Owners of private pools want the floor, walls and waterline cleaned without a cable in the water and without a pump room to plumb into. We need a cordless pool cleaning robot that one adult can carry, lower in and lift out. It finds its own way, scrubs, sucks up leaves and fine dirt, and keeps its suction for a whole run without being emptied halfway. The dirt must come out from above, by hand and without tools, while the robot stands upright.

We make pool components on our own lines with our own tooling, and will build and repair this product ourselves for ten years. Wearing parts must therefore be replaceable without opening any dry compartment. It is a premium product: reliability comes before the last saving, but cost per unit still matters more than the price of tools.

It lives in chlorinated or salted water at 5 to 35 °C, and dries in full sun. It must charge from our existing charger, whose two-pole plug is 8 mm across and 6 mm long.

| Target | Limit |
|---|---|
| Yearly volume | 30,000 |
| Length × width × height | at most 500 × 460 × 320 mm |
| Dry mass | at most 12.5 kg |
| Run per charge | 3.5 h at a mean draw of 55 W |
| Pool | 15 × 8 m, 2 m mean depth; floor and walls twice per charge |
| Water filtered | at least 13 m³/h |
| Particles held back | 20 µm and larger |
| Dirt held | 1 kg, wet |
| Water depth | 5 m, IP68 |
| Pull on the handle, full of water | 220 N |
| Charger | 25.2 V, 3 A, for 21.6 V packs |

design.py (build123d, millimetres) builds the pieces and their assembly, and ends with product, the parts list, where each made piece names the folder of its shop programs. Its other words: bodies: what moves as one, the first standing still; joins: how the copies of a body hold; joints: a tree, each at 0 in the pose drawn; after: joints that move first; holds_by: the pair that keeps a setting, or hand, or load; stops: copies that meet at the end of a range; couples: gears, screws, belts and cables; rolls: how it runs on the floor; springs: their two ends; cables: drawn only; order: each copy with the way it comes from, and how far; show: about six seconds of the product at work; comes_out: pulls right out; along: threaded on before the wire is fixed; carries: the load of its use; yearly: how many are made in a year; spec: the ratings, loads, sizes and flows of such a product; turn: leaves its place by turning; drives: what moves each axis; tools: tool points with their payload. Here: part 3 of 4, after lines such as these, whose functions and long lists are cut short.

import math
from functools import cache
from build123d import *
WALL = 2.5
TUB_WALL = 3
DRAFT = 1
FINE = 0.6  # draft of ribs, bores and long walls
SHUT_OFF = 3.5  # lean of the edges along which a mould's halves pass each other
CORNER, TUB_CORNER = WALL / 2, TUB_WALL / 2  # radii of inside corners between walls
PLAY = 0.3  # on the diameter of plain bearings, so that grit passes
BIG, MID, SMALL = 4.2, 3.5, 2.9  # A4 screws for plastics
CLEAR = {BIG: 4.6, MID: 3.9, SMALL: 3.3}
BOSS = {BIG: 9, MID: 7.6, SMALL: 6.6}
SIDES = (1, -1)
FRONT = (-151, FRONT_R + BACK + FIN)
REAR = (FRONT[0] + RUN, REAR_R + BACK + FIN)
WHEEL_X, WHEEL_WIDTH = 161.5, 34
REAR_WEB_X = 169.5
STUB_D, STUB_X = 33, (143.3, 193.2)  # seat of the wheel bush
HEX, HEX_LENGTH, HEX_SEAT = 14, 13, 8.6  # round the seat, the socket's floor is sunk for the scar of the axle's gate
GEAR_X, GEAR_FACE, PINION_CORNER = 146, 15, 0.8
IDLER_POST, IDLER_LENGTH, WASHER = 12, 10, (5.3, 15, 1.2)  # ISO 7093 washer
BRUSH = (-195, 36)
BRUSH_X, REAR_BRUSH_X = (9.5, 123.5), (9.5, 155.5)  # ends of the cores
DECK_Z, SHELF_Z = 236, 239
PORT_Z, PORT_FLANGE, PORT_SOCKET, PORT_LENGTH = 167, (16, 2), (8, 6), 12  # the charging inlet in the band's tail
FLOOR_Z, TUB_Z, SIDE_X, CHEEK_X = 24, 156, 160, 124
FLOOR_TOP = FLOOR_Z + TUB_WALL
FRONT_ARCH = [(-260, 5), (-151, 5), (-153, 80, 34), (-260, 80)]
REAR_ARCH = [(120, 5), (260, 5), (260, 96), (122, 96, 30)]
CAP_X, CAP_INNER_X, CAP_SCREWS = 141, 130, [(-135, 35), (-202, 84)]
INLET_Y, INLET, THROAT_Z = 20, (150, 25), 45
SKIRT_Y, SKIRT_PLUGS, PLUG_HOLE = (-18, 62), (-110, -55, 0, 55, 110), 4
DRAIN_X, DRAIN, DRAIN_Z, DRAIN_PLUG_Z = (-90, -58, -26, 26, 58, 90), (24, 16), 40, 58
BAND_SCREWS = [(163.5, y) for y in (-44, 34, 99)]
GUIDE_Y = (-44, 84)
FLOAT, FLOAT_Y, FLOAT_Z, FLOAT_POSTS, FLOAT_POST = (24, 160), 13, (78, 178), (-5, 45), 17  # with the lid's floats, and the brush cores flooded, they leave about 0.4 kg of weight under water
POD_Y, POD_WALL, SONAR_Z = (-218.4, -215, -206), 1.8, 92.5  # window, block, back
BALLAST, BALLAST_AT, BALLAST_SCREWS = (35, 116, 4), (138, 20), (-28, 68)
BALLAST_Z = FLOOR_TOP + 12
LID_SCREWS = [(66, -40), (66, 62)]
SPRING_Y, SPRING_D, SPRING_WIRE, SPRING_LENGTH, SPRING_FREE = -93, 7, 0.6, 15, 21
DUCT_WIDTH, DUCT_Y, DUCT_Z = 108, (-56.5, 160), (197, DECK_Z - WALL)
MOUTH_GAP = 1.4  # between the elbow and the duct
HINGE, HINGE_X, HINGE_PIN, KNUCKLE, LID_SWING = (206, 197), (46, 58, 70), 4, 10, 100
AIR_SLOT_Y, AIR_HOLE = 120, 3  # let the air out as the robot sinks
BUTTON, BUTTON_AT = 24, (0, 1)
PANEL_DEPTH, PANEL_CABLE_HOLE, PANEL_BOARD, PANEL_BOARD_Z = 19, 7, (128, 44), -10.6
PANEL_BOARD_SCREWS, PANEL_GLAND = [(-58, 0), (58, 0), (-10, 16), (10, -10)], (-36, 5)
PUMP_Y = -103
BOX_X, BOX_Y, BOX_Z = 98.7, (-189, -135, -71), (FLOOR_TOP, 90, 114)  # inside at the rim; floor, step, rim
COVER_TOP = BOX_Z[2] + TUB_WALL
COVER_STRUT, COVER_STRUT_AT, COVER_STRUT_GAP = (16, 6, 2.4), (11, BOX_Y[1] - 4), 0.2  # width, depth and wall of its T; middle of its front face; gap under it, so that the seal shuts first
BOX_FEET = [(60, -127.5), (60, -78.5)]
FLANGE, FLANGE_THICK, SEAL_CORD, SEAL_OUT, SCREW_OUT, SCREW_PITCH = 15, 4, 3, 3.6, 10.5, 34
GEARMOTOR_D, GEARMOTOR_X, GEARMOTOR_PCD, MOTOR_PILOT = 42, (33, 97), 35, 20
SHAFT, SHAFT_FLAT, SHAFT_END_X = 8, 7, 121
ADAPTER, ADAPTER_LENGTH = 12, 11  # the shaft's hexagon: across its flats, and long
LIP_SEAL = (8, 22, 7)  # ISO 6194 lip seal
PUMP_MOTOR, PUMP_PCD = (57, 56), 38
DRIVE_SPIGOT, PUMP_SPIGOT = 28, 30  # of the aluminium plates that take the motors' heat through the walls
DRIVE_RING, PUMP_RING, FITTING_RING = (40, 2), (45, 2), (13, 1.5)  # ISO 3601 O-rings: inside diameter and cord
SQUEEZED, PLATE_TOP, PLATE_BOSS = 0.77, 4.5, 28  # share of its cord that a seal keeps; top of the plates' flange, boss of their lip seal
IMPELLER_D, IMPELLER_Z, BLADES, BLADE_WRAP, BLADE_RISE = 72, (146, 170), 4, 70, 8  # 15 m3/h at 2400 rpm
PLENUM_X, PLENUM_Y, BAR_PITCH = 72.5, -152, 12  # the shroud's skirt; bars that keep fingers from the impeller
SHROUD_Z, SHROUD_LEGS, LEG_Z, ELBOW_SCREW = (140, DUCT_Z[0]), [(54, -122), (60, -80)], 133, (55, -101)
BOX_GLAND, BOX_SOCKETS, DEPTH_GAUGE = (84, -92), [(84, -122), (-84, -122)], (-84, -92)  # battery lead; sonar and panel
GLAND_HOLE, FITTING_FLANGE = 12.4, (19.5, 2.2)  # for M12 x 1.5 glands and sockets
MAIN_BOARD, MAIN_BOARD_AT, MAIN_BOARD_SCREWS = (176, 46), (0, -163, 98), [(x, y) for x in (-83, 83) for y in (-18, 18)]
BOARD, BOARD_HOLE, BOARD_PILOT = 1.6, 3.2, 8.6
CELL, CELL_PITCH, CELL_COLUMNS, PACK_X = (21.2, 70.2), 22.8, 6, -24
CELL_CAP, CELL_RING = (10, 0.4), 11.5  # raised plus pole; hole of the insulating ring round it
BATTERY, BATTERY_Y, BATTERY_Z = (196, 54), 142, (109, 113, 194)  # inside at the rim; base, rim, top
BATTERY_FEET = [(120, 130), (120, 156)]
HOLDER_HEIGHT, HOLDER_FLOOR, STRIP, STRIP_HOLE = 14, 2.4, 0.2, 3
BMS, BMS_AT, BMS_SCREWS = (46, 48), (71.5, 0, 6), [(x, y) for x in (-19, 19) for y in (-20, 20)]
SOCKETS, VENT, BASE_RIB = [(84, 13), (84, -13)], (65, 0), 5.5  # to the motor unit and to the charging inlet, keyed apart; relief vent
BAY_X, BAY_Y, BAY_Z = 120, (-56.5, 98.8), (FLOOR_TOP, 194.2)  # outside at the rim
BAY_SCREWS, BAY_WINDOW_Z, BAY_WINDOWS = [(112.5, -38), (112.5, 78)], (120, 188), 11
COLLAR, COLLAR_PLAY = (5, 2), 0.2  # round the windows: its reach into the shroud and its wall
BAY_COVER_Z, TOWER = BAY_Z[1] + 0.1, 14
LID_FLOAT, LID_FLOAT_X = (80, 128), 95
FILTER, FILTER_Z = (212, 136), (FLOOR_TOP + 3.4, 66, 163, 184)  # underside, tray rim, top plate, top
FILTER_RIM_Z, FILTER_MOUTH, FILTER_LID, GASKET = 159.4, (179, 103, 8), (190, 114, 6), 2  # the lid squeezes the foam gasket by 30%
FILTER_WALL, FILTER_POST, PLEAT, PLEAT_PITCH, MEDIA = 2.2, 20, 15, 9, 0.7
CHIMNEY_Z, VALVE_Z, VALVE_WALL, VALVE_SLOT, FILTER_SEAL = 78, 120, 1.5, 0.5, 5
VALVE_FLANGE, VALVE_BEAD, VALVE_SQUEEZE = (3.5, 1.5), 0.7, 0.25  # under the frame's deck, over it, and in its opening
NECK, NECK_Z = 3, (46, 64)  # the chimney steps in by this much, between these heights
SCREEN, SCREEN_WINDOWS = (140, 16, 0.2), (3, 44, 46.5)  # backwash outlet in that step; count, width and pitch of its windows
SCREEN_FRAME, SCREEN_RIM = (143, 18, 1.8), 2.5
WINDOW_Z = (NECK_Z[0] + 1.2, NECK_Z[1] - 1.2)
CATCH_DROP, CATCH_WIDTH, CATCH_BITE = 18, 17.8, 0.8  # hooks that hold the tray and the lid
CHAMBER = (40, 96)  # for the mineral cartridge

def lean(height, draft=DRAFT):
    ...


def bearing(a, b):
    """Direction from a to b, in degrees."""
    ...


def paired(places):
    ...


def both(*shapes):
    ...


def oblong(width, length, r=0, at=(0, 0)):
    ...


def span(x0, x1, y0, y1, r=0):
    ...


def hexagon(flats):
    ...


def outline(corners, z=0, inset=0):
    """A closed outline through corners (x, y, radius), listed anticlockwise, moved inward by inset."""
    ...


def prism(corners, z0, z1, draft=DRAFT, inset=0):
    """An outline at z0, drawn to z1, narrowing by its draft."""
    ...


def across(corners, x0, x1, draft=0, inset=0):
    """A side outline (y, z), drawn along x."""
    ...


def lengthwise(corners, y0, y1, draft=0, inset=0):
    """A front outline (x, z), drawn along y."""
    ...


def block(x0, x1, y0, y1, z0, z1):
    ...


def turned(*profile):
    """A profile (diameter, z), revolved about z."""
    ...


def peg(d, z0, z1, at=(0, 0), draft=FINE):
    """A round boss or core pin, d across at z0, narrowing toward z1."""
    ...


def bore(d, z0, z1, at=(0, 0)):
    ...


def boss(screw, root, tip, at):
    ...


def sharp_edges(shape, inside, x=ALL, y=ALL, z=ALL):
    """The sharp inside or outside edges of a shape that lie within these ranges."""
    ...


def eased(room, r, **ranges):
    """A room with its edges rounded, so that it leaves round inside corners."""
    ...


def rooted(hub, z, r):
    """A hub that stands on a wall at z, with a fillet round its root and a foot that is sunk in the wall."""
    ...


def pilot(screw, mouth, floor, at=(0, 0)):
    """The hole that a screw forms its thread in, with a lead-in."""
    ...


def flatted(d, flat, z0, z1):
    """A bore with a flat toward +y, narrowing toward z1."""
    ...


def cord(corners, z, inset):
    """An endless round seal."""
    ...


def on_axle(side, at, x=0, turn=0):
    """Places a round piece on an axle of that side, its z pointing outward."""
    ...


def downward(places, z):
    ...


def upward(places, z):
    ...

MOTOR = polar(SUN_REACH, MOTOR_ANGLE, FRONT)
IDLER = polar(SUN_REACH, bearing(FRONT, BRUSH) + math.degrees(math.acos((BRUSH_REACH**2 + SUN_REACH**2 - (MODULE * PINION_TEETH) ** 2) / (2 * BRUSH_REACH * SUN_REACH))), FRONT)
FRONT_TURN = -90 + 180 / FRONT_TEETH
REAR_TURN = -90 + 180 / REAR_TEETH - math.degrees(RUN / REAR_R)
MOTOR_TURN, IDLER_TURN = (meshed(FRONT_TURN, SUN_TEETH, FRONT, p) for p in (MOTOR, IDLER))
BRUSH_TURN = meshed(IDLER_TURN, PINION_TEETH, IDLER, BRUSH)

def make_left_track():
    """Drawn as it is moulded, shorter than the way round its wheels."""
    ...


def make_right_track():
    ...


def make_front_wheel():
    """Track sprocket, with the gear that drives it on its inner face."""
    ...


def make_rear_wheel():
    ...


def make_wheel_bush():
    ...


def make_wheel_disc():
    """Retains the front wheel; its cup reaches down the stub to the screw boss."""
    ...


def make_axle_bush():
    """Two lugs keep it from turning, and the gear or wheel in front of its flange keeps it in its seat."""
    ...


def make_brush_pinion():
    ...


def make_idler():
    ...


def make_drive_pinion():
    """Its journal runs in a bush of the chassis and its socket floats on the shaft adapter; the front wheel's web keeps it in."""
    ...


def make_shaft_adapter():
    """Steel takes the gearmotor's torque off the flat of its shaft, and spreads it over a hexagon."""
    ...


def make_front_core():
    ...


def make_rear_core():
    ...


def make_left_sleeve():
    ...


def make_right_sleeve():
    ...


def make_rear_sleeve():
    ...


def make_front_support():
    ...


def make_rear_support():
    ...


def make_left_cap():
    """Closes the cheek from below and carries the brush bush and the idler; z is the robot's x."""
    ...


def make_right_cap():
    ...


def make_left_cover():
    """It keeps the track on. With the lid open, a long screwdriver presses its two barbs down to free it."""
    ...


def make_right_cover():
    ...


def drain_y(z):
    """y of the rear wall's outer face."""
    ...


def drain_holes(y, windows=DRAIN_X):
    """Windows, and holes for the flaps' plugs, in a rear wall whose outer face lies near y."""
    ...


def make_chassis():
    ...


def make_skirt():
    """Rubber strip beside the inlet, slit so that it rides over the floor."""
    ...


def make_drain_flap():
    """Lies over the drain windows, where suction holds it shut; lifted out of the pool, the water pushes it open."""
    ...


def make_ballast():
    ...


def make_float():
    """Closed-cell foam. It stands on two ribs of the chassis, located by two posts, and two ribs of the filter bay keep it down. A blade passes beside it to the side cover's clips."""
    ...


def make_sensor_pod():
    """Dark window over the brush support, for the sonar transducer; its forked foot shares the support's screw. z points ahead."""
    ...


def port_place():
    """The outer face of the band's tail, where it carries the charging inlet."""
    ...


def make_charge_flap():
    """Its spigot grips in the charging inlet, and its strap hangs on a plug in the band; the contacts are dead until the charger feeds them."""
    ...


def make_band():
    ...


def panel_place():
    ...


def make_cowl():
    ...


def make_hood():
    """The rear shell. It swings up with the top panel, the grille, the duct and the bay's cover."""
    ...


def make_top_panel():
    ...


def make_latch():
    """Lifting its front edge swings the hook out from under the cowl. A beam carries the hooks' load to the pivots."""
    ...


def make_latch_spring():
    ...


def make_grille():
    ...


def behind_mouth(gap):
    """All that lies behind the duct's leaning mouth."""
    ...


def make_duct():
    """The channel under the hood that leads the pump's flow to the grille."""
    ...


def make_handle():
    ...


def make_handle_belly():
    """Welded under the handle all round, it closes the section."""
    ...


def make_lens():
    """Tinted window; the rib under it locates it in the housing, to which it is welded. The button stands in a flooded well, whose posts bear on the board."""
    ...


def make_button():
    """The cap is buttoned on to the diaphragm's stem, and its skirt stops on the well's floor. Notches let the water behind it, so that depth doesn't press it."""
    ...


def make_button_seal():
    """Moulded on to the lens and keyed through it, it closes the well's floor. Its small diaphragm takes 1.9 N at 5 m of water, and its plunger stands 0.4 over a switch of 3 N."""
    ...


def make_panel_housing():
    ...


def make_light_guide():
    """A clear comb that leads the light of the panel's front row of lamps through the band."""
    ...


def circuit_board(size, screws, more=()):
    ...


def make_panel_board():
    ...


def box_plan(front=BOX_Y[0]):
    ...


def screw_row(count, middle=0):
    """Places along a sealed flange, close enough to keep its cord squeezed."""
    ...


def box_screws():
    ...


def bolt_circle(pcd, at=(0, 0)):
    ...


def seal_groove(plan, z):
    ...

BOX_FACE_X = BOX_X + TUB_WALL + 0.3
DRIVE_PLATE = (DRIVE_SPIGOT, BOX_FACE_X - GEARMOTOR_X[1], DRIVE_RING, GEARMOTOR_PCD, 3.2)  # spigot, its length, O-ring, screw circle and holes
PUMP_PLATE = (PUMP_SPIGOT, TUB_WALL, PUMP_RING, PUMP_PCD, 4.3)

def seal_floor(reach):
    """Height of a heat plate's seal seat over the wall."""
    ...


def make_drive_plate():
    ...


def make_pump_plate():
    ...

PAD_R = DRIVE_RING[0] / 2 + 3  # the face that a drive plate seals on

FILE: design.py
def make_motor_box():
    floor, step, rim = BOX_Z
    board = [(MAIN_BOARD_AT[0] + x, MAIN_BOARD_AT[1] + y) for x, y in MAIN_BOARD_SCREWS]
    pad = across(span(MOTOR[0] - PAD_R, MOTOR[0] + PAD_R, MOTOR[1] - PAD_R, MOTOR[1] + PAD_R + 1), BOX_X, BOX_FACE_X)
    rise = prism(span(BOX_X - 1, BOX_FACE_X, MOTOR[0] - PAD_R, MOTOR[0] + PAD_R), MOTOR[1] + PAD_R + 1, rim - FLANGE_THICK, -0.55)
    wall = lambda z: BOX_Y[1] - TUB_WALL + lean(rim - z, 0.55)
    with BuildPart() as box:
        add([prism(box_plan(BOX_Y[1]), rim, floor, 0.55, -TUB_WALL), prism(box_plan(), rim, step, 0.55, -TUB_WALL), prism(box_plan(), rim, rim - FLANGE_THICK, DRAFT, -FLANGE)])
        fillet(sharp_edges(box.part, True, z=(rim - FLANGE_THICK, rim)), TUB_CORNER)
        add(across([(wall(step) - 3, step + 1), (wall(step) - 3, step), (wall(step), step, TUB_CORNER), (wall(step - 3), step - 3), (wall(step) + 1, step - 3), (wall(step) + 1, step + 1)], 8 - BOX_X, BOX_X - 8))  # fillet under the step
        add([*both(pad, rise), *(boss(MID, rim - FLANGE_THICK, rim - 13, at) for at in box_screws())])
        rooms = [eased(prism(plan, rim, z, 0.55), TUB_CORNER, z=(z, z)) for plan, z in ((box_plan(BOX_Y[1]), floor + TUB_WALL), (box_plan(), step + TUB_WALL))]
        add([*rooms, seal_groove(box_plan(), rim)], mode=Mode.SUBTRACT)
        pads = [block(GEARMOTOR_X[1], BOX_X + 1, MOTOR[0] + s * 9.5, MOTOR[0] + s * 16.5, floor + 2, MOTOR[1] + 16.5) for s in SIDES]
        add(both(*pads))  # square to the axle, for the gearmotor's face
        add([boss(BIG, floor + 2, floor + 14, at) for at in paired(BOX_FEET)] + [boss(SMALL, step + 2, end, at) for at in board for end in (MAIN_BOARD_AT[2], step - 2.6)])
        add([pilot(BIG, floor, floor + 11.8, at) for at in paired(BOX_FEET)] + [pilot(SMALL, MAIN_BOARD_AT[2], MAIN_BOARD_AT[2] - BOARD_PILOT, at) for at in board] + [pilot(MID, rim, rim - 13, at) for at in box_screws()], mode=Mode.SUBTRACT)
        add(both(Plane.YZ * bore(DRIVE_SPIGOT + PLAY, BOX_X - 3, BOX_FACE_X + 1, MOTOR), *(Plane.YZ * bore(3.2, BOX_X - 3, BOX_FACE_X + 1, at) for at in bolt_circle(GEARMOTOR_PCD, MOTOR))), mode=Mode.SUBTRACT)
    return box.part


def make_motor_cover():
    """Under water its strut stands on the step of the box, so that the pump stays upright in its shroud."""
    under, top, ribs = BOX_Z[2], COVER_TOP, (-182, -169, -156)
    width, depth, wall = COVER_STRUT
    tee = [(width / 2, 0), (width / 2, wall), (wall / 2, wall), (wall / 2, depth)]
    with BuildPart() as cover:
        add([prism(box_plan(), under, top, DRAFT, -FLANGE), prism(box_plan(), under, under - 3, DRAFT, 0.3) - prism(box_plan(), under, under - 3, 0, 2.2)])
        add(Pos(*COVER_STRUT_AT) * prism([*tee, *((-x, y) for x, y in tee[::-1])], under, BOX_Z[1] + TUB_WALL + COVER_STRUT_GAP, FINE))
        add([boss(BIG, top, LEG_Z, at) for at in paired(SHROUD_LEGS)])
        add([prism(span(-BOX_X, BOX_X, y - 1, y + 1), top, top + 6, DRAFT) for y in ribs] + [prism(span(x - 1, x + 1, BOX_Y[0], ribs[-1]), top, top + 6, DRAFT) for x in (-66, -22, 22, 66)])
        add([bore(PUMP_SPIGOT + PLAY, under, top, (0, PUMP_Y)), *(pilot(BIG, LEG_Z, top - 0.5, at) for at in paired(SHROUD_LEGS))], mode=Mode.SUBTRACT)
        add([bore(d, under, top, at) for d, places in ((CLEAR[MID], box_screws()), (4.3, bolt_circle(PUMP_PCD, (0, PUMP_Y))), (GLAND_HOLE, [BOX_GLAND, *BOX_SOCKETS, DEPTH_GAUGE])) for at in places], mode=Mode.SUBTRACT)
    return cover.part


def make_box_seal():
    with BuildPart() as seal:
        add(cord(box_plan(), 0, -SEAL_OUT))
    return seal.part


def make_main_board():
    return circuit_board(MAIN_BOARD, MAIN_BOARD_SCREWS)


# ---- Pump
def blade_z(turn):
    """Height of a blade's middle over the hub's foot."""
    return 5 + BLADE_RISE * turn / BLADE_WRAP


def under_blade(radius):
    """All that lies under the middle of one blade, out to that radius; its ends spread downward."""
    section = lambda z, foot: Wire.make_polygon([(11.8, foot, -1), (radius, foot, -1), (radius, 0, z), (11.8, 0, z)])
    return Solid.make_loft([Rot(0, 0, BLADE_WRAP * k / 5) * section(blade_z(BLADE_WRAP * k / 5), (2 * k - 5) / 5) for k in range(6)])


def make_impeller():
    """Turning clockwise, seen from above, it lifts the water. Reversed, it backwashes: the water goes inward through the pleats, packs their dirt into the tray and leaves by the chimney's screens."""
    height = IMPELLER_Z[1] - IMPELLER_Z[0]
    sections = [Rot(0, 0, t) * Wire.make_polygon([(r, 0, blade_z(t) + dz) for r, dz in ((11.5, -1.5), (IMPELLER_D / 2, -0.8), (IMPELLER_D / 2, 0.8), (11.5, 1.5))]) for t in (BLADE_WRAP * k / 5 for k in range(6))]
    with BuildPart() as impeller:
        with BuildSketch(Plane.XZ):
            Polygon((10.6, 0), (13, 0), (12.6, height - 3), (10, height), (0, height), (0, 2), (6.3, 2), (6.6, height - 3), (10.2, height - 3), align=None)
        revolve(axis=Axis.Z)
        with PolarLocations(0, BLADES):
            add(Solid.make_loft(sections) + (under_blade(16) & peg(27.1, height, 0, draft=DRAFT)))  # the hub's draft is reversed under each blade
        add([flatted(SHAFT + 0.45, SHAFT_FLAT + 0.45, 0, height - 3), bore(4.5, 0, height)], mode=Mode.SUBTRACT)
    return impeller.part


def plenum(wall):
    """The shroud's skirt and deck, or the room in them."""
    plan = [(-PLENUM_X, PLENUM_Y, 22), (PLENUM_X, PLENUM_Y, 22), (PLENUM_X, -20), (-PLENUM_X, -20)]
    return prism(plan, COVER_TOP + 0.2, SHROUD_Z[1] + WALL - wall, FINE, wall)


def make_shroud():
    """The impeller's throat, in a skirt that is open to the windows of the filter bay and, but for two air holes, to nothing else."""
    foot, deck = SHROUD_Z
    top, throat = deck + WALL, IMPELLER_D + 2
    with BuildPart() as shroud:
        add(plenum(0) & across([(-160, COVER_TOP), *((bay_y(z)[0] - 0.3, z) for z in (COVER_TOP, top + 1)), (-160, top + 1)], -80, 80))
        add([eased(plenum(WALL), CORNER, z=(deck, deck)), *(bore(AIR_HOLE, deck - 1, top, at) for at in paired([(58, -138)]))], mode=Mode.SUBTRACT)
        add(rooted(peg(throat + 6.2, deck, foot, (0, PUMP_Y)), deck, CORNER))
        add([rooted(peg(15.6, deck, LEG_Z, at), deck, CORNER) for at in paired(SHROUD_LEGS)] + [boss(MID, deck, deck - 8, at) for at in paired([ELBOW_SCREW])])
        add(Pos(0, PUMP_Y) * turned((0, foot), (throat + 2.6, foot), (throat, foot + 6), (throat + 2 * lean(top - foot - 6, FINE), top), (0, top)), mode=Mode.SUBTRACT)
        add([s for at in paired(SHROUD_LEGS) for s in (peg(11, top, LEG_Z + WALL, at), bore(CLEAR[BIG], LEG_Z, top, at))] + [pilot(MID, top, deck - 8, at) for at in paired([ELBOW_SCREW])], mode=Mode.SUBTRACT)
    return shroud.part


def elbow_body(wall):
    foot, roof = SHROUD_Z[1] + WALL, DUCT_Z[1] - 1.5 - wall
    plan = prism([(-36, -147, 30), (36, -147, 30), (56, -40), (-56, -40)], foot - wall, roof + 5, DRAFT, wall)
    return plan & across([(-160, 150), (-30, 150), (-30, roof), (-117 + 0.4 * wall, roof, 20 - wall), (-160, 187 - 1.45 * wall)], -70, 70)


def make_elbow():
    """Turns the pump's flow rearward into the lid's duct; vanes bar its mouth."""
    foot, (x, y) = SHROUD_Z[1] + WALL, ELBOW_SCREW
    with BuildPart() as elbow:
        add([elbow_body(0), *both(prism([(42, y - 6), (x + 6, y - 6, 4), (x + 6, y + 6, 4), (42, y + 6)], foot, foot + WALL, 0))])
        vanes = [prism(span(BAR_PITCH * k - 1.1, BAR_PITCH * k + 1.1, DUCT_Y[0] - 9, -30), DUCT_Z[1] - 3, foot + 1, FINE) for k in (n - 3.5 for n in range(8))]
        add([eased(elbow_body(2.2), CORNER, x=(-55, 55), z=(foot - 1, 240)).cut(*vanes), behind_mouth(-MOUTH_GAP), *(bore(CLEAR[MID], foot, foot + WALL, at) for at in paired([ELBOW_SCREW]))], mode=Mode.SUBTRACT)
    return elbow.part


# ---- Battery, built about the middle of its base's top face
def battery_plan():
    return oblong(*BATTERY, 6)


def battery_screws():
    return [(x, s * (BATTERY[1] / 2 + SCREW_OUT)) for x in screw_row(6) for s in SIDES] + paired([(BATTERY[0] / 2 + SCREW_OUT, y) for y in screw_row(2)])


def cell_places():
    return [(CELL_PITCH * (k - (CELL_COLUMNS - 1) / 2), s * CELL_PITCH / 2) for k in range(CELL_COLUMNS) for s in SIDES]


HOLDER = (CELL_PITCH * CELL_COLUMNS + 2.4, 2 * CELL_PITCH + 2.4)
PACK_HEIGHT = CELL[1] + 2 * HOLDER_FLOOR


def make_battery_base():
    thick = BATTERY_Z[1] - BATTERY_Z[0]
    feet, board = [(x, y - BATTERY_Y) for x, y in paired(BATTERY_FEET)], [(BMS_AT[0] + x, BMS_AT[1] + y) for x, y in BMS_SCREWS]
    with BuildPart() as base:
        add([prism(battery_plan(), 0, -thick, DRAFT, -FLANGE), prism(oblong(2 * BATTERY_FEET[0][0] + 13, 42, 6), 0, -thick, DRAFT)])
        add(prism(oblong(*HOLDER, 0, (PACK_X, 0)), 0, 3, 0, -2.2) & prism(battery_plan(), 0, 3, 0, 0.3) - prism(oblong(*HOLDER, 0, (PACK_X, 0)), 0, 3, 0, -0.15))  # fence round the cell holder
        add(prism(oblong(14, BATTERY[1], 0, (PACK_X, 0)), 0, 3, 0), mode=Mode.SUBTRACT)  # gaps in it, for the scar of the holder's gate
        add([boss(MID, -thick, -11.5, at) for at in battery_screws()] + [boss(SMALL, 0, BMS_AT[2], at) for at in board])
        # Ribs that carry the screws' pull across the groove
        reach = [size / 2 + SCREW_OUT for size in BATTERY]
        add([prism(oblong(2.2, 2 * reach[1], 0, (x, 0)), -thick, -thick - BASE_RIB) for x in screw_row(6)] + [prism(oblong(2 * reach[0], 2.2, 0, (0, y)), -thick, -thick - BASE_RIB) for y in screw_row(2)])
        add([seal_groove(battery_plan(), 0), *(pilot(MID, 0, -11.5, at) for at in battery_screws()), *(pilot(SMALL, BMS_AT[2], BMS_AT[2] - BOARD_PILOT, at) for at in board), *(bore(CLEAR[BIG], -thick, 0, at) for at in feet)], mode=Mode.SUBTRACT)
    return base.part


def make_battery_cover():
    height = BATTERY_Z[2] - BATTERY_Z[1]
    with BuildPart() as cover:
        add([prism(battery_plan(), 0, height, FINE, -TUB_WALL), prism(battery_plan(), 0, 3.5, DRAFT, -FLANGE)])
        add(prism(battery_plan(), 0, height - TUB_WALL, FINE), mode=Mode.SUBTRACT)
        fillet(sharp_edges(cover.part, True), TUB_CORNER)
        add([prism(span(PACK_X + x - 1, PACK_X + x + 1, s * 15, s * BATTERY[1] / 2), height - TUB_WALL, PACK_HEIGHT, 0) for x in (-57, -20, 20, 57) for s in SIDES])  # press on the upper cell holder
        add([bore(CLEAR[MID], 0, 3.5, at) for at in battery_screws()] + [bore(GLAND_HOLE, height - TUB_WALL, height, at) for at in (*SOCKETS, VENT)], mode=Mode.SUBTRACT)
    return cover.part


def make_battery_seal():
    with BuildPart() as seal:
        add(cord(battery_plan(), 0, -SEAL_OUT))
    return seal.part


def make_cell_holder():
    with BuildPart() as holder:
        with BuildSketch():
            Rectangle(*HOLDER)
            Rectangle(HOLDER[0] - 6, CELL_PITCH + 11, mode=Mode.SUBTRACT)
        extrude(amount=HOLDER_FLOOR)
        add([peg(CELL_PITCH + 2, HOLDER_FLOOR, HOLDER_HEIGHT, at) for at in cell_places()])
        add([turned((0, HOLDER_FLOOR), (CELL[0] - 0.1, HOLDER_FLOOR), (CELL[0] - 0.03, HOLDER_FLOOR + 3), (CELL[0] + 0.25, HOLDER_HEIGHT), (0, HOLDER_HEIGHT)).moved(Pos(*at)) for at in cell_places()], mode=Mode.SUBTRACT)
    return holder.part


def strip_outline(columns):
    return oblong(CELL_PITCH * (columns - 1) + 9, CELL_PITCH + 9, 2)


def cell_strip(columns):
    with BuildPart() as strip:
        with BuildSketch():
            add(Face(outline(strip_outline(columns))))
            Circle(STRIP_HOLE / 2, mode=Mode.SUBTRACT)  # takes the lead to the protection board
        extrude(amount=STRIP)
    return strip.part


def make_link_strip():
    return cell_strip(2)


def make_end_strip():
    return cell_strip(1)


def make_protection_board():
    return circuit_board(BMS, BMS_SCREWS)


# ---- Filter bay: it makes the pump draw through the inlet and the filter, not through the gaps of the hull
def bay_plan():
    return span(-BAY_X, BAY_X, *BAY_Y, 8)


def bay_y(z):
    """y of the bay's front and rear faces."""
    less = lean(BAY_Z[1] - z, FINE)
    return BAY_Y[0] + less, BAY_Y[1] - less

def collar():
    """Laps over the motor cover and into the shroud's skirt, so that the joint stays shut as the suction bows the bay's wall; notches clear the cover's screws."""
    (reach, wall), foot, top = COLLAR, COVER_TOP + COLLAR_PLAY, BAY_WINDOW_Z[1] + 4
    x = lambda z: PLENUM_X - WALL - COLLAR_PLAY - lean(z - foot, FINE)
    left = [(x(foot), foot), (x(top), top), (x(top) - wall, top), (x(foot) - wall, foot + wall, wall / 2)]
    lap = lengthwise([*left, *((-a, *rest) for a, *rest in left[::-1])], BAY_Y[0] + 1.5, BAY_Y[0] - reach, FINE)
    r = BOSS[MID] / 2
    notch = prism([(-r - 0.5, -reach), (r + 0.5, -reach), (r, r, 3), (-r, r, 3)], foot - 1, foot + 2 * wall, 0)
    return lap.cut(*(Pos(a, b) * notch for a, b in box_screws() if b > BOX_Y[2] and abs(a) < PLENUM_X))


def make_filter_bay():
    foot, rim = BAY_Z
    with BuildPart() as bay:
        add([prism(bay_plan(), rim, foot, FINE), collar()])
        add(both(*(prism(span(BAY_X - 2, BAY_X + 14, y - 1.2, y + 1.2), rim, FLOAT_Z[1] + 0.2, DRAFT) for y in GUIDE_Y)))  # keep the floats down
        add(prism(bay_plan(), rim, foot, FINE, TUB_WALL), mode=Mode.SUBTRACT)
        add([prism(span(s * (x - 4.4), s * (BAY_X - 3), y - 4.3, y + 4.3, 1), foot, foot + 16, DRAFT) for x, y in BAY_SCREWS for s in SIDES])
        add([pilot(BIG, foot, foot + 14.2, at) for at in paired(BAY_SCREWS)], mode=Mode.SUBTRACT)
        # Windows to the pump, and two drains, kept small so that the backwash goes through the filter
        add([lengthwise(span(x - BAR_PITCH / 2 + 1.3, x + BAR_PITCH / 2 - 1.3, *BAY_WINDOW_Z, 2), BAY_Y[0] - 1, BAY_Y[0] + 6, DRAFT) for x in (BAR_PITCH * (k - BAY_WINDOWS // 2) for k in range(BAY_WINDOWS))], mode=Mode.SUBTRACT)
        add(drain_holes(BAY_Y[1], DRAIN_X[1::3]), mode=Mode.SUBTRACT)
    return bay.part


def make_bay_cover():
    """Hangs under the duct by four towers. It shuts the bay, and its two ribs press the filter on its seal."""
    under, top, ears = BAY_COVER_Z, BAY_COVER_Z + WALL, DUCT_Z[1] - WALL
    with BuildPart() as cover:
        add([prism(bay_plan(), under, top, 0), prism(bay_plan(), under, under - 3, 8, TUB_WALL + 0.8) - prism(bay_plan(), under, under - 3, 0, TUB_WALL + 2.8)])
        add([peg(TOWER, top, ears, at) for at in paired(LID_SCREWS)])
        add([prism(span(x - 1, x + 1, INLET_Y - 30, INLET_Y + 30), under, FILTER_Z[3], FINE) for x in (-21, 21)])
        add([s for at in paired(LID_SCREWS) for s in (peg(TOWER - 4.4, under, ears - WALL, at), bore(CLEAR[BIG], under, ears, at))], mode=Mode.SUBTRACT)
        add([bore(AIR_HOLE, under, top, at) for at in paired([(90, 86)])], mode=Mode.SUBTRACT)
    return cover.part


LID_FLOAT_Y = sum(y for _, y in LID_SCREWS) / 2


def make_lid_float():
    """Closed-cell foam, caught on the bay cover's towers. It sits high, so that the robot sinks on to its tracks."""
    height = DUCT_Z[1] - WALL - 0.2 - (BAY_COVER_Z + WALL)
    with BuildPart() as foam:
        with BuildSketch():
            RectangleRounded(*LID_FLOAT, 6)
        extrude(amount=height, taper=DRAFT)
        add([peg(TOWER + PLAY, 0, height, (x - LID_FLOAT_X, y - LID_FLOAT_Y)) for x, y in LID_SCREWS], mode=Mode.SUBTRACT)
    return foam.part


# ---- Filter, built about the middle of the inlet
def filter_plan():
    return oblong(*FILTER, 6)


def chimney_plan():
    return oblong(INLET[0] + 2 * WALL, INLET[1] + 2 * WALL, 6)


def chimney_inset(z, wall):
    return lean(z - FLOOR_TOP + 1) - 0.3 - wall


def chimney(z0, z1, wall):
    """The inlet chimney, which slips over the chassis throat, grown by wall."""
    return prism(chimney_plan(), z0, z1, DRAFT, chimney_inset(z0, wall))


def filter_corners():
    return paired([(FILTER[0] / 2 - FILTER_POST / 2 + 1, s * (FILTER[1] / 2 - FILTER_POST / 2 + 1)) for s in SIDES])


def necked(wall):
    """The whole chimney: above the throat it steps in, so that the windows in the step draw from a plain mould."""
    low, high = NECK_Z
    step = Solid.make_loft([outline(chimney_plan(), z, chimney_inset(z, wall - less)) for z, less in ((low, 0), (high, NECK))], ruled=True)
    return chimney(FILTER_Z[0], low, wall) + step + chimney(high, CHIMNEY_Z, wall - NECK)


def screen_place():
    """The middle of the chimney's rear slope, its z pointing out."""
    low, high = ((chimney_plan()[2][1] - chimney_inset(z, FILTER_WALL - less), z) for z, less in zip(NECK_Z, (0, NECK)))
    return Pos(0, (low[0] + high[0]) / 2, sum(NECK_Z) / 2) * Rot(bearing(high, low), 0, 0)


def screen_shutoff():
    """The mould's halves meet on this slope, between the inner edge of the windows' sill and the outer edge of their head."""
    ends = (WINDOW_Z[0] - 0.05, 0.01), (WINDOW_Z[1] + 0.05, FILTER_WALL - 0.01)
    return Solid.make_loft([outline(chimney_plan(), z, chimney_inset(z, wall - NECK * (z - NECK_Z[0]) / (NECK_Z[1] - NECK_Z[0]))) for z, wall in ends], ruled=True)


def screen_ribs():
    """Ribs on the chimney that locate a screen's frame for welding: one at each end, and two that it stands on."""
    foot, half = FILTER_Z[0] + 1, SCREEN_FRAME[0] / 2
    _, y, z = (screen_place() * Pos(0, SCREEN_FRAME[1] / 2, 0)).position
    return both(*(prism(span(x, x + 2, y - 2.5, y + 2), foot, top, FINE) for x, top in ((half - 0.1, z + 8), (half / 2, z - 0.15))))


CATCH_X = FILTER[0] / 2 + WALL


def hooks(z):
    """Two ears on a deck at z, each with a hook that hangs under it."""
    deck, catch = z + FILTER_WALL, z - CATCH_DROP - 0.1
    barb = CATCH_X - lean(CATCH_DROP - WALL, FINE) - CATCH_BITE
    hook = [(CATCH_X + 0.4, z), (CATCH_X + 0.15, catch), (barb, catch), (barb, catch - 0.8), (CATCH_X + 1, catch - 7), (CATCH_X + 2.3, catch - 7), (CATCH_X + 2.8, z)]
    return both(block(FILTER_LID[0] / 2 - 1, CATCH_X + 2.8, -16, 16, z, deck), lengthwise(hook, -10, 10) & prism(oblong(300, CATCH_WIDTH), z, catch - 8, SHUT_OFF))


def hook_windows(z):
    """The barbs are moulded through these."""
    return both(block(CATCH_X - 2.5, CATCH_X + 0.4, -CATCH_WIDTH / 2 - 0.2, CATCH_WIDTH / 2 + 0.2, z, z + FILTER_WALL))


def make_filter_tray():
    """Two pockets for the dirt, with the chimney between them; the backwash leaves them by its screened windows."""
    foot, rim = FILTER_Z[:2]
    (count, width, pitch), (low, high) = SCREEN_WINDOWS, WINDOW_Z
    windows, middle = [oblong(width, 60, 0, (pitch * (k - (count - 1) / 2), 0)) for k in range(count)], screen_shutoff()
    with BuildPart() as tray:
        add([prism(filter_plan(), rim, foot, DRAFT), prism(filter_plan(), rim, rim - WALL, 0, -WALL)])
        fillet(sharp_edges(tray.part, True), CORNER)
        add(both(*(prism(span(FILTER[0] / 2 - 1.5, CATCH_X, y - 1.3, y + 1.3), rim - WALL, rim - CATCH_DROP, FINE) for y in (-5, 5))))  # the frame's hooks catch under these ribs
        add(prism(filter_plan(), rim, foot + FILTER_WALL, DRAFT, FILTER_WALL), mode=Mode.SUBTRACT)
        add(necked(FILTER_WALL))
        fillet(sharp_edges(tray.part, True, z=(foot, foot + FILTER_WALL)), CORNER)
        add([Rot(0, 0, 90 - 90 * s) * rib for s in SIDES for rib in screen_ribs()])
        add([necked(0), *(prism(w, low, high, -FINE) - middle for w in windows), *(prism(w, high, low, -FINE) & middle for w in windows)], mode=Mode.SUBTRACT)
    return tray.part


def make_filter_frame():
    """Deck with the baffles that keep the dirt in the pockets, four posts, and the hooks that hold the tray."""
    z, top = FILTER_Z[1], FILTER_RIM_Z
    deck, reach = z + FILTER_WALL, FILTER[0] / 2 - FILTER_POST - 2
    near, far = 22, FILTER[1] / 2 - PLEAT - 3
    with BuildPart() as frame:
        add([prism(filter_plan(), z, deck, 0, -WALL), prism(filter_plan(), z, z - 3, DRAFT, FILTER_WALL + 0.3) - prism(filter_plan(), z, z - 3, 0, FILTER_WALL + 2)])
        add([chimney(z - 1, deck + 1, FILTER_WALL - NECK + VALVE_WALL - VALVE_SQUEEZE), *(block(-reach, reach, s * near, s * far, z, deck) for s in SIDES)], mode=Mode.SUBTRACT)
        roof = lambda y: across([(y - 4.4, z), (y - 2.4, z), (y, z + 3.6), (y + 2.4, z), (y + 4.4, z), (y + 4.4, z + 0.6), (y + 0.5, z + 6.4), (y - 0.5, z + 6.4), (y - 4.4, z + 0.6)], -reach - 1, reach + 1)
        add([roof(s * (far - 3.4)) for s in SIDES] + [prism(span(x - 1, x + 1, s * (near - 0.5), s * (far + 0.5)), z, z + 7, FINE) for x in (-reach - 1, -reach / 3, reach / 3, reach + 1) for s in SIDES])
        add([prism(oblong(FILTER_POST, FILTER_POST, FILTER_WALL + CORNER, at), deck, top, 0.55) for at in filter_corners()])
        add([prism(oblong(FILTER_POST, FILTER_POST, FILTER_WALL + CORNER + 0.9, at), z - 3, top - FILTER_WALL, 0.55, FILTER_WALL) - boss(MID, top - FILTER_WALL, top - 12, at) for at in filter_corners()], mode=Mode.SUBTRACT)
        add([pilot(MID, top, top - 12, at) for at in filter_corners()], mode=Mode.SUBTRACT)
        add(hooks(z))
        add(hook_windows(z), mode=Mode.SUBTRACT)
    return frame.part


def make_filter_rim():
    """Caps the side media and leaves the dirt chamber open from above; the gasket holds the lid's hooks up against its two tabs."""
    z = FILTER_RIM_Z
    with BuildPart() as rim:
        with BuildSketch(Plane.XY.offset(z)):
            add(Face(outline(filter_plan(), 0, -WALL), [outline(oblong(*FILTER_MOUTH))]))
            with Locations(*filter_corners()):
                Circle(CLEAR[MID] / 2, mode=Mode.SUBTRACT)
        extrude(amount=FILTER_WALL)
        add(both(prism(span(CATCH_X - 3, CATCH_X - 0.1, -11, 11), z, FILTER_Z[2] - CATCH_DROP - 0.1, FINE)))
    return rim.part


def gasket_outlines():
    return oblong(FILTER_LID[0] - 1, FILTER_LID[1] - 1, FILTER_LID[2]), oblong(FILTER_MOUTH[0] + 0.6, FILTER_MOUTH[1] + 0.6, FILTER_MOUTH[2])


def foam_ring(outer, inner, thick):
    with BuildPart() as seal:
        with BuildSketch():
            add(Face(outline(outer), [outline(inner)]))
        extrude(amount=thick)
    return seal.part


def make_filter_gasket():
    return foam_ring(*gasket_outlines(), GASKET)


TOP_MEDIA = (FILTER[0] / 2 - FILTER_POST - CHAMBER[0] / 2 + 2, FILTER[1] - 2 * PLEAT - 2)
TOP_MEDIA_X = CHAMBER[0] / 2 + FILTER_WALL + TOP_MEDIA[0] / 2


def make_filter_top():
    """The lid, which unclips for emptying and rinsing: two bays for pleated media, and between them the cartridge chamber with the grip."""
    z, top = FILTER_Z[2:]
    deck = z + FILTER_WALL
    bays = [oblong(*TOP_MEDIA, 0, (s * TOP_MEDIA_X, 0)) for s in SIDES]
    with BuildPart() as lid:
        add([prism(oblong(*FILTER_LID), z, deck, 0), *hooks(z), prism(oblong(2 * TOP_MEDIA_X + TOP_MEDIA[0], TOP_MEDIA[1]), deck, top, FINE, -FILTER_WALL - 0.2)])
        add(prism(oblong(*FILTER_MOUTH), z, FILTER_RIM_Z - 0.5, 4, 0.2) - prism(oblong(*FILTER_MOUTH), z, FILTER_RIM_Z - 0.5, -FINE, 2))  # lip
        add(both(*(lengthwise([(TOP_MEDIA_X + TOP_MEDIA[0] / 2 + 1, deck), (CATCH_X + 2.4, deck), (CATCH_X + 2.4, deck + 2), (TOP_MEDIA_X + TOP_MEDIA[0] / 2 + 1, deck + 12)], y - 2, y + 2) & prism(oblong(300, 2, 0, (0, y)), deck, top, FINE) for y in (-11, 11))))  # gussets of the ears
        add([prism(bay, deck, top, -FINE) for bay in bays] + [prism(oblong(CHAMBER[0], CHAMBER[1] / 2 + 3, 3, (0, s * (CHAMBER[1] / 4 + 2.8))), deck, top, -FINE, 0.1) for s in SIDES], mode=Mode.SUBTRACT)
        add([prism(oblong(TOP_MEDIA[0] - 8, TOP_MEDIA[1] / 2 - 6, 3, (i * TOP_MEDIA_X, j * (TOP_MEDIA[1] / 4 - 1))), z, deck, 0) for i in SIDES for j in SIDES], mode=Mode.SUBTRACT)
        add(hook_windows(z), mode=Mode.SUBTRACT)
    return lid.part


def valve_body(wall):
    """The inlet valve's collar and lips, or (with no wall) the room in them."""
    grip, through = FILTER_WALL - NECK + wall, 0 if wall else 1
    collar = [outline(chimney_plan(), z, chimney_inset(z, grip)) for z in (FILTER_Z[1] - VALVE_FLANGE[1] - through, CHIMNEY_Z + 2)]
    return Solid.make_loft([*collar, outline(oblong(INLET[0] + 2 * wall, VALVE_SLOT + 2 * wall, 0.2 + wall), VALVE_Z + 0.1 * through)], ruled=True)


def make_inlet_valve():
    """A duckbill: the flow parts its lips, and water that runs back presses them shut. Its collar is buttoned into the frame's deck, between a flange and a bead, and the chimney squeezes it there."""
    z, collar = FILTER_Z[1], FILTER_WALL - NECK + VALVE_WALL
    deck = z + FILTER_WALL
    bead = Solid.make_loft([outline(chimney_plan(), h, chimney_inset(h, collar + out)) for h, out in ((deck, VALVE_BEAD - VALVE_SQUEEZE), (deck + 0.6, VALVE_BEAD - VALVE_SQUEEZE), (deck + 3, -0.2))], ruled=True)
    with BuildPart() as valve:
        add([valve_body(VALVE_WALL), chimney(z - VALVE_FLANGE[1], z, collar + VALVE_FLANGE[0]), bead])
        add(valve_body(0), mode=Mode.SUBTRACT)
    return valve.part


def screen_windows():
    count, width, pitch = SCREEN_WINDOWS
    return [oblong(width, SCREEN_FRAME[1] - 2 * SCREEN_RIM, 1, (pitch * (k - (count - 1) / 2), 0)) for k in range(count)]


def make_screen_frame():
    """Moulded on to its mesh, and welded over the chimney's windows with the mesh between."""
    with BuildPart() as frame:
        with BuildSketch():
            RectangleRounded(*SCREEN_FRAME[:2], 1)
        extrude(amount=SCREEN_FRAME[2], taper=DRAFT)
        add([make_screen(), *(prism(window, 0, SCREEN_FRAME[2], -DRAFT) for window in screen_windows())], mode=Mode.SUBTRACT)
    return frame.part


def seal_outlines():
    return oblong(INLET[0] + 20, INLET[1] + 20, 13.5), oblong(INLET[0] + 2 * (WALL + TUB_CORNER), INLET[1] + 2 * (WALL + TUB_CORNER), 7.5)


def make_filter_seal():
    return foam_ring(*seal_outlines(), FILTER_SEAL)


# ---- Bought parts
def revolved(*profile, cut=()):
    with BuildPart() as part:
        add(turned(*profile))
        if cut:
            add(list(cut), mode=Mode.SUBTRACT)
    return part.part


def pan_screw(d, length, head, height, tip):
    recess = [block(-a, a, -b, b, height - 0.4 * d, height) for a, b in ((0.4 * d, 0.1 * d), (0.1 * d, 0.4 * d))]
    return revolved((0, -length), (tip[0], -length), (d, tip[1] - length), (d, 0), (head, 0), (head, 0.55 * height), (0.62 * head, height), (0, height), cut=recess)


def tapping_screw(d, length):
    return pan_screw(d, length, 1.9 * d, 0.83 * d, (0.2 * d, 0.8 * d))


def machine_screw(d, length):
    return pan_screw(d, length, {3: 5.6, 4: 8}[d], {3: 2.4, 4: 3.1}[d], (0.77 * d, 0.12 * d))


def make_hinge_pin():
    length = HINGE_X[2] - HINGE_X[0]
    return revolved((0, 0), (HINGE_PIN - 0.8, 0), (HINGE_PIN, 0.4), (HINGE_PIN, length - 0.4), (HINGE_PIN - 0.8, length), (0, length))


def motor_case(d, length, pcd, screw):
    """Its face is at z = 0."""
    holes = [bore(screw, -7, 0, at) for at in bolt_circle(pcd)]
    return revolved((0, -length), (d - 2, -length), (d, 1 - length), (d, -length / 2 - 0.5), (d - 1, -length / 2), (d, 0.5 - length / 2), (d, 0), (MOTOR_PILOT, 0), (MOTOR_PILOT, 3), (SHAFT + 0.06, 3), (SHAFT + 0.06, -20), (0, -20), cut=holes)


def motor_shaft(length, flat, tapped=0):
    cut = [block(-5, 5, SHAFT_FLAT - SHAFT / 2, 5, length - flat, length), *([bore(tapped, length - 10, length)] if tapped else [])]
    return revolved((0, -19.9), (SHAFT, -19.9), (SHAFT, length - 0.5), (SHAFT - 1, length), (0, length), cut=cut)


def make_lip_seal():
    """Its back is at z = 0; its open side, with the main lip and its spring, faces the water."""
    inside, d, width = LIP_SEAL
    return revolved((d + 0.2, 0), (d + 0.2, width), (d - 4, width), (d - 4, 2), (inside + 5, 2), (inside + 3, width - 0.8), (inside - 0.2, width - 1.5), (inside + 2, width / 2), (inside - 0.2, 1), (inside + 3, 0))


def o_ring(inside, thick):
    with BuildPart() as seal:
        Torus((inside + thick) / 2, thick / 2)
    return seal.part


def bulkhead(*profile, through=0):
    """A fitting with an M12 x 1.5 thread toward -z, a flange with the groove of its O-ring, and a hexagon of 15."""
    (flange, thick), (inside, ring) = FITTING_FLANGE, FITTING_RING
    groove = [(inside, 0), (inside, SQUEEZED * ring), (inside + 4, SQUEEZED * ring), (inside + 4, 0)]
    with BuildPart() as part:
        add([turned((0, -8), (12, -8), (12, 0), *groove, (flange, 0), (flange, thick), (12, thick), (12, 5.5), *profile), prism(hexagon(15), thick, 5.5, 0)])
        if through:
            add(bore(through, -8, 22), mode=Mode.SUBTRACT)
    return part.part


def make_gland():
    return bulkhead((12, 7), (16.7, 7), (16.7, 16), (15.9, 17), (12, 22), (0, 22), through=6.5)


def make_charge_inlet():
    (flange, high), (socket, depth) = PORT_FLANGE, PORT_SOCKET
    return revolved((0, -PORT_LENGTH), (9, -PORT_LENGTH), (10, -8), (12, -8), (12, 0), (flange, 0), (flange, high), (socket, high), (socket, -depth), (0, -depth))


def make_locknut():
    with BuildPart() as nut:
        with BuildSketch():
            RegularPolygon(8.5, 6, major_radius=False)
            Circle(6, mode=Mode.SUBTRACT)
        extrude(amount=5)
    return nut.part


PLUG_CABLE = (20, 21)  # where the cable leaves an angled plug: along it, and over the wall


def make_plug():
    """An angled plug; its cable leaves along +x."""
    with BuildPart() as angled:
        add([bore(15, 6, PLUG_CABLE[1] + 7), Plane.YZ * bore(11, 0, PLUG_CABLE[0], (0, PLUG_CABLE[1]))])
        add(bore(11.96, 6, 14), mode=Mode.SUBTRACT)
    return angled.part


def pleats(length, height):
    """Pleated media, standing on z = 0: length along x, pleats across y."""
    count = 2 * round(length / PLEAT_PITCH)
    step = (length - MEDIA) / count
    front = [(MEDIA / 2 + k * step - length / 2, PLEAT / 2 - (k % 2) * (PLEAT - 3.3 * MEDIA)) for k in range(count + 1)]
    with BuildPart() as media:
        with BuildSketch():
            Polygon(*((x, y - 3.3 * MEDIA) for x, y in front), *front[::-1], align=None)
        extrude(amount=height)
    return media.part


def make_screen():
    with BuildPart() as mesh:
        with BuildSketch():
            Rectangle(*SCREEN[:2])
        extrude(amount=SCREEN[2])
    return mesh.part


def axles(at, x, turn=0):
    return [on_axle(side, at, x, turn) for side in SIDES]


MEDIA_HEIGHT = FILTER_RIM_Z - FILTER_Z[1] - FILTER_WALL
MEDIA_AT = (FILTER[0] / 2 - PLEAT / 2 - 1, FILTER[1] / 2 - PLEAT / 2 - 1)
PUMP_FACE_Z = BOX_Z[2]

if __name__ == "__main__":
    sideways, panel, pack = Plane.YZ.location, panel_place(), Pos(0, BATTERY_Y, BATTERY_Z[1])
    cells, cartridge, flip = pack * Pos(PACK_X, 0), Pos(0, INLET_Y), Rot(180, 0, 0)
    rear_walls = [(drain_y(DRAIN_PLUG_Z), bearing(REAR_ARCH[0], REAR_ARCH[3])), (bay_y(DRAIN_PLUG_Z)[1], 90 - FINE)]
    roof = pack * Pos(0, 0, BATTERY_Z[2] - BATTERY_Z[1])
    glands, gauge, vent = [Pos(*BOX_GLAND, COVER_TOP), panel * Pos(*PANEL_GLAND, -PANEL_DEPTH) * flip], Pos(*DEPTH_GAUGE, COVER_TOP), roof * Pos(*VENT)
    sockets, signal_sockets = [roof * Pos(*at) for at in SOCKETS], downward(BOX_SOCKETS, COVER_TOP)
    fittings = [(glands[0], TUB_WALL), *((p, TUB_WALL) for p in (*signal_sockets, gauge)), (glands[1], 2), *((p, TUB_WALL) for p in (*sockets, vent))]  # each with the thickness of its wall
    drive_walls, pump_wall = axles(MOTOR, BOX_FACE_X), Pos(0, PUMP_Y, COVER_TOP)
    poles = [cells * Pos(*at, PACK_HEIGHT / 2) * Rot(0 if k // 2 % 2 else 180, 0, 0) * Pos(0, 0, -CELL[1] / 2) for k, at in enumerate(cell_places())]  # plus is up in every second column

    front_wheel, rear_wheel, wheel_bush, wheel_disc, axle_bush = make_front_wheel(), make_rear_wheel(), make_wheel_bush(), make_wheel_disc(), make_axle_bush()
    drive_pinion, idler, brush_pinion, front_core, rear_core, rear_sleeve = make_drive_pinion(), make_idler(), make_brush_pinion(), make_front_core(), make_rear_core(), make_rear_sleeve()
    skirt, drain_flap, ballast, foam, holder, link_strip, end_strip = make_skirt(), make_drain_flap(), make_ballast(), make_float(), make_cell_holder(), make_link_strip(), make_end_strip()
    gearmotor, gearmotor_shaft = motor_case(GEARMOTOR_D, GEARMOTOR_X[1] - GEARMOTOR_X[0], GEARMOTOR_PCD, 3), motor_shaft(SHAFT_END_X - GEARMOTOR_X[1], 11.5)
    adapter, lid_float, drive_plate, angled_plug = make_shaft_adapter(), make_lid_float(), make_drive_plate(), make_plug()
    lip_seal, gland, locknut, hinge_pin = make_lip_seal(), make_gland(), make_locknut(), make_hinge_pin()
    shoulder = CELL[1] - CELL_CAP[1]
    cell = revolved((0, 0), (CELL[0] - 1, 0), (CELL[0], 0.5), (CELL[0], shoulder - 0.5), (CELL[0] - 1, shoulder), (CELL_CAP[0], shoulder), (CELL_CAP[0], CELL[1]), (0, CELL[1]))
    cell_ring = revolved((CELL_RING, 0), (CELL[0] - 1, 0), (CELL[0] - 1, CELL_CAP[1]), (CELL_RING, CELL_CAP[1]))
    socket, drive_ring, fitting_ring = bulkhead((12, 14), (8, 14), (8, 8), (0, 8)), o_ring(*DRIVE_RING), o_ring(*FITTING_RING)
    screen, screen_frame = make_screen(), make_screen_frame()
    long_media, short_media, top_media = pleats(FILTER[0] - 2 * FILTER_POST + 2, MEDIA_HEIGHT), pleats(FILTER[1] - 2 * FILTER_POST + 2, MEDIA_HEIGHT), pleats(TOP_MEDIA[1], TOP_MEDIA[0])
    big13, big16, big19, mid13, small9, small13 = (tapping_screw(*size) for size in ((BIG, 13), (BIG, 16), (BIG, 19), (MID, 13), (SMALL, 9.5), (SMALL, 13)))
    m3, m4, washer = machine_screw(3, 14), machine_screw(4, 12), revolved((WASHER[0], 0), (WASHER[1], 0), WASHER[1:], WASHER[::2])

    assembly = Compound(children=[
        Location() * make_chassis(),  # Chassis-1
        Location() * make_band(),  # Band-1
        Location() * make_cowl(),  # Cowl-1
        port_place() * make_charge_flap(),  # Charge flap-1
        port_place() * make_charge_inlet(),  # Charge inlet-1
        Location() * make_hood(),  # Hood-1
        Location() * make_top_panel(),  # Top panel-1
        Location() * make_latch(),  # Latch-1
        Pos(0, SPRING_Y, DECK_Z) * make_latch_spring(),  # Latch spring-1
        Location() * make_grille(),  # Grille-1
        Location() * make_duct(),  # Duct-1
        Location() * make_bay_cover(),  # Bay cover-1
        *[Pos(s * LID_FLOAT_X, LID_FLOAT_Y, BAY_COVER_Z + WALL) * Rot(0, 0, 90 - 90 * s) * lid_float for s in SIDES],  # Lid float
        Location() * make_handle(),  # Handle-1
        Location() * make_handle_belly(),  # Handle belly-1
        *[p * hinge_pin for p in axles(HINGE, HINGE_X[0])],  # Hinge pin
        panel * make_lens(),  # Lens-1
        panel * Pos(*BUTTON_AT) * make_button(),  # Button-1
        panel * Pos(*BUTTON_AT) * make_button_seal(),  # Button seal-1
        panel * make_panel_housing(),  # Panel housing-1
        panel * Pos(0, 0, PANEL_BOARD_Z) * make_panel_board(),  # Panel board-1
        Location() * make_light_guide(),  # Light guide-1
        Plane.XZ.location * make_sensor_pod(),  # Sensor pod-1
        Pos(0, POD_Y[0] + POD_WALL, SONAR_Z) * Rot(-90, 0, 0) * revolved((0, 0), (8, 0), (8, 9), (4, 9), (4, 12), (0, 12)),  # Sonar transducer-1
        sideways * make_left_track(),  # Left track-1
        sideways * make_right_track(),  # Right track-1
        sideways * make_left_cover(),  # Left side cover-1
        sideways * make_right_cover(),  # Right side cover-1
        sideways * make_left_cap(),  # Left cheek cap-1
        sideways * make_right_cap(),  # Right cheek cap-1
        *[p * front_wheel for p in axles(FRONT, WHEEL_X, FRONT_TURN)],  # Front wheel
        *[p * rear_wheel for p in axles(REAR, REAR_WEB_X, REAR_TURN)],  # Rear wheel
        *[on_axle(s, FRONT, STUB_X[0], 90 - 90 * s) * wheel_bush for s in SIDES],  # Wheel bush
        *[p * wheel_disc for p in axles(FRONT, STUB_X[0])],  # Wheel disc
        *[p * axle_bush for p in axles(BRUSH, CAP_X + WALL) + axles(REAR, REAR_WEB_X - 2.5) + axles(MOTOR, CAP_X + WALL)],  # Axle bush
        *[p * adapter for p in axles(MOTOR, SHAFT_END_X - ADAPTER_LENGTH, MOTOR_TURN)],  # Shaft adapter
        *[p * drive_pinion for p in axles(MOTOR, GEAR_X, MOTOR_TURN)],  # Drive pinion
        *[p * idler for p in axles(IDLER, GEAR_X, IDLER_TURN)],  # Idler
        *[p * brush_pinion for p in axles(BRUSH, GEAR_X, BRUSH_TURN)],  # Brush pinion
        *[p * front_core for p in axles(BRUSH, BRUSH_X[0], BRUSH_TURN)],  # Front core
        *[p * rear_core for p in axles(REAR, REAR_BRUSH_X[0], REAR_TURN)],  # Rear core
        on_axle(1, BRUSH, BRUSH_X[0], BRUSH_TURN) * make_left_sleeve(),  # Left brush-1
        on_axle(-1, BRUSH, BRUSH_X[0], BRUSH_TURN + 180) * make_right_sleeve(),  # Right brush-1
        *[p * rear_sleeve for p in axles(REAR, REAR_BRUSH_X[0], REAR_TURN)],  # Rear brush
        on_axle(1, BRUSH) * make_front_support(),  # Front support-1
        on_axle(1, REAR) * make_rear_support(),  # Rear support-1
        *[Pos(0, y, FLOOR_Z) * Rot(0, 0, 180 * k) * skirt for k, y in enumerate(SKIRT_Y)],  # Skirt
        *[Pos(s * DRAIN_X[-2], y, DRAIN_PLUG_Z) * Rot(tilt, 0, 0) * drain_flap for y, tilt in rear_walls for s in SIDES],  # Drain flap
        *[p * ballast for k in range(2) for p in downward(paired([BALLAST_AT]), BALLAST_Z + k * BALLAST[2])],  # Ballast plate
        *[p * foam for p in downward(paired([(BALLAST_AT[0], FLOAT_Y)]), FLOAT_Z[0])],  # Float
        Location() * make_motor_box(),  # Motor box-1
        Location() * make_motor_cover(),  # Motor cover-1
        Pos(0, 0, BOX_Z[2] - 0.27 * SEAL_CORD) * make_box_seal(),  # Motor box seal-1
        *[p * gearmotor for p in axles(MOTOR, GEARMOTOR_X[1])],  # Gearmotor
        *[p * gearmotor_shaft for p in axles(MOTOR, GEARMOTOR_X[1], MOTOR_TURN)],  # Gearmotor shaft
        Pos(0, PUMP_Y, PUMP_FACE_Z) * motor_case(*PUMP_MOTOR, PUMP_PCD, 4),  # Pump motor-1
        Pos(0, PUMP_Y, PUMP_FACE_Z) * motor_shaft(IMPELLER_Z[1] - 3 - PUMP_FACE_Z, 20, 4),  # Pump shaft-1
        *[p * drive_plate for p in drive_walls],  # Drive heat plate
        pump_wall * make_pump_plate(),  # Pump heat plate-1
        *[p * Pos(0, 0, SQUEEZED * DRIVE_RING[1] / 2) * drive_ring for p in drive_walls],  # Drive O-ring
        pump_wall * Pos(0, 0, SQUEEZED * PUMP_RING[1] / 2) * o_ring(*PUMP_RING),  # Pump O-ring-1
        *[p * Pos(0, 0, seal_floor(plate[1])) * lip_seal for p, plate in zip((*drive_walls, pump_wall), (DRIVE_PLATE, DRIVE_PLATE, PUMP_PLATE))],  # Lip seal
        Pos(*MAIN_BOARD_AT) * make_main_board(),  # Main board-1
        *[p * gland for p in glands],  # Gland
        *[p * Pos(0, 0, SQUEEZED * FITTING_RING[1] / 2) * fitting_ring for p, _ in fittings],  # Fitting O-ring
        *[p * Pos(0, 0, -wall) * flip * locknut for p, wall in (*fittings, (port_place(), WALL))],  # Locknut
        gauge * bulkhead((10, 5.5), (10, 10), (0, 10)),  # Depth sensor-1
        *[p * socket for p in signal_sockets],  # Signal socket
        *[p * Rot(0, 0, -90) * angled_plug for p in signal_sockets],  # Signal plug
        Pos(0, PUMP_Y, IMPELLER_Z[0]) * make_impeller(),  # Impeller-1
        Location() * make_shroud(),  # Shroud-1
        Location() * make_elbow(),  # Elbow-1
        pack * make_battery_base(),  # Battery base-1
        pack * make_battery_cover(),  # Battery cover-1
        pack * Pos(0, 0, -0.27 * SEAL_CORD) * make_battery_seal(),  # Battery seal-1
        *[p * holder for p in (cells, cells * Pos(0, 0, PACK_HEIGHT) * flip)],  # Cell holder
        *[p * cell for p in poles],  # Cell
        *[p * Pos(0, 0, shoulder) * cell_ring for p in poles],  # Cell ring
        *[cells * Pos(CELL_PITCH * (k - 2), 0, HOLDER_FLOOR + (CELL[1] if k % 2 else -STRIP)) * link_strip for k in range(CELL_COLUMNS - 1)],  # Link strip
        *[cells * Pos(s * CELL_PITCH * (CELL_COLUMNS - 1) / 2, 0, HOLDER_FLOOR + CELL[1]) * end_strip for s in SIDES],  # End strip
        pack * Pos(*BMS_AT) * make_protection_board(),  # Protection board-1
        cells * Pos(CELL_PITCH * (CELL_COLUMNS - 1) / 2 + CELL[0] / 2, -CELL_PITCH / 2, PACK_HEIGHT / 2) * sideways * revolved((0, 0), (4, 0), (4, 1.4), (2, 2.4), (0, 2.4)),  # Thermistor-1
        *[p * socket for p in sockets],  # Socket
        *[p * angled_plug for p in sockets],  # Battery plug
        vent * bulkhead((14, 5.5), (14, 9), (12, 10), (0, 10)),  # Relief vent-1
        Location() * make_filter_bay(),  # Filter bay-1
        cartridge * make_filter_tray(),  # Filter tray-1
        cartridge * make_filter_frame(),  # Filter frame-1

        *[cartridge * Rot(0, 0, 90 - 90 * s) * screen_place() * screen for s in SIDES],  # Backwash screen
        *[cartridge * Rot(0, 0, 90 - 90 * s) * screen_place() * screen_frame for s in SIDES],  # Screen frame
        cartridge * make_filter_rim(),  # Filter rim-1
        cartridge * Pos(0, 0, FILTER_RIM_Z + FILTER_WALL) * make_filter_gasket(),  # Filter gasket-1
        cartridge * make_filter_top(),  # Filter top-1
        cartridge * make_inlet_valve(),  # Inlet valve-1
        cartridge * Pos(0, 0, FILTER_Z[0] - FILTER_SEAL) * make_filter_seal(),  # Filter seal-1
        *[cartridge * Pos(0, s * MEDIA_AT[1], FILTER_RIM_Z - MEDIA_HEIGHT) * Rot(0, 0, 90 - 90 * s) * long_media for s in SIDES],  # Long media
        *[cartridge * Pos(s * MEDIA_AT[0], 0, FILTER_RIM_Z - MEDIA_HEIGHT) * Rot(0, 0, -90 * s) * short_media for s in SIDES],  # Short media
        *[cartridge * Pos(s * TOP_MEDIA_X - TOP_MEDIA[0] / 2, 0, FILTER_Z[2] + FILTER_WALL + PLEAT / 2) * sideways * top_media for s in SIDES],  # Top media
        *[p * big16 for p in axles(FRONT, STUB_X[0] + WALL)],  # Wheel screw
        *[p * big16 for p in axles(BRUSH, BRUSH_X[1] - HEX_LENGTH + WALL) + axles(REAR, REAR_BRUSH_X[1] - HEX_LENGTH + WALL)],  # Brush screw
        *[p * washer for p in axles(IDLER, GEAR_X + IDLER_LENGTH)],  # Idler washer
        *[p * big13 for p in axles(IDLER, GEAR_X + IDLER_LENGTH + WASHER[2])],  # Idler screw
        *[p * big13 for at in CAP_SCREWS for p in axles(at, CAP_X + WALL)],  # Cap screw
        *[p * big19 for p in (Pos(0, BRUSH[0], FRONT_ARCH[2][1] + TUB_WALL + WALL), Pos(0, REAR[0], REAR_ARCH[2][1] + TUB_WALL))],  # Support screw
        *[p * big19 for p in downward(paired([(BALLAST_AT[0], y) for y in BALLAST_SCREWS]), BALLAST_Z + 2 * BALLAST[2])],  # Ballast screw
        *[p * big13 for p in upward(paired(BOX_FEET), FLOOR_Z)],  # Foot screw
        *[p * big16 for p in upward(paired(BAY_SCREWS), FLOOR_Z)],  # Bay screw
        *[p * big16 for p in downward(paired(BAND_SCREWS), TUB_Z + WALL)],  # Band screw
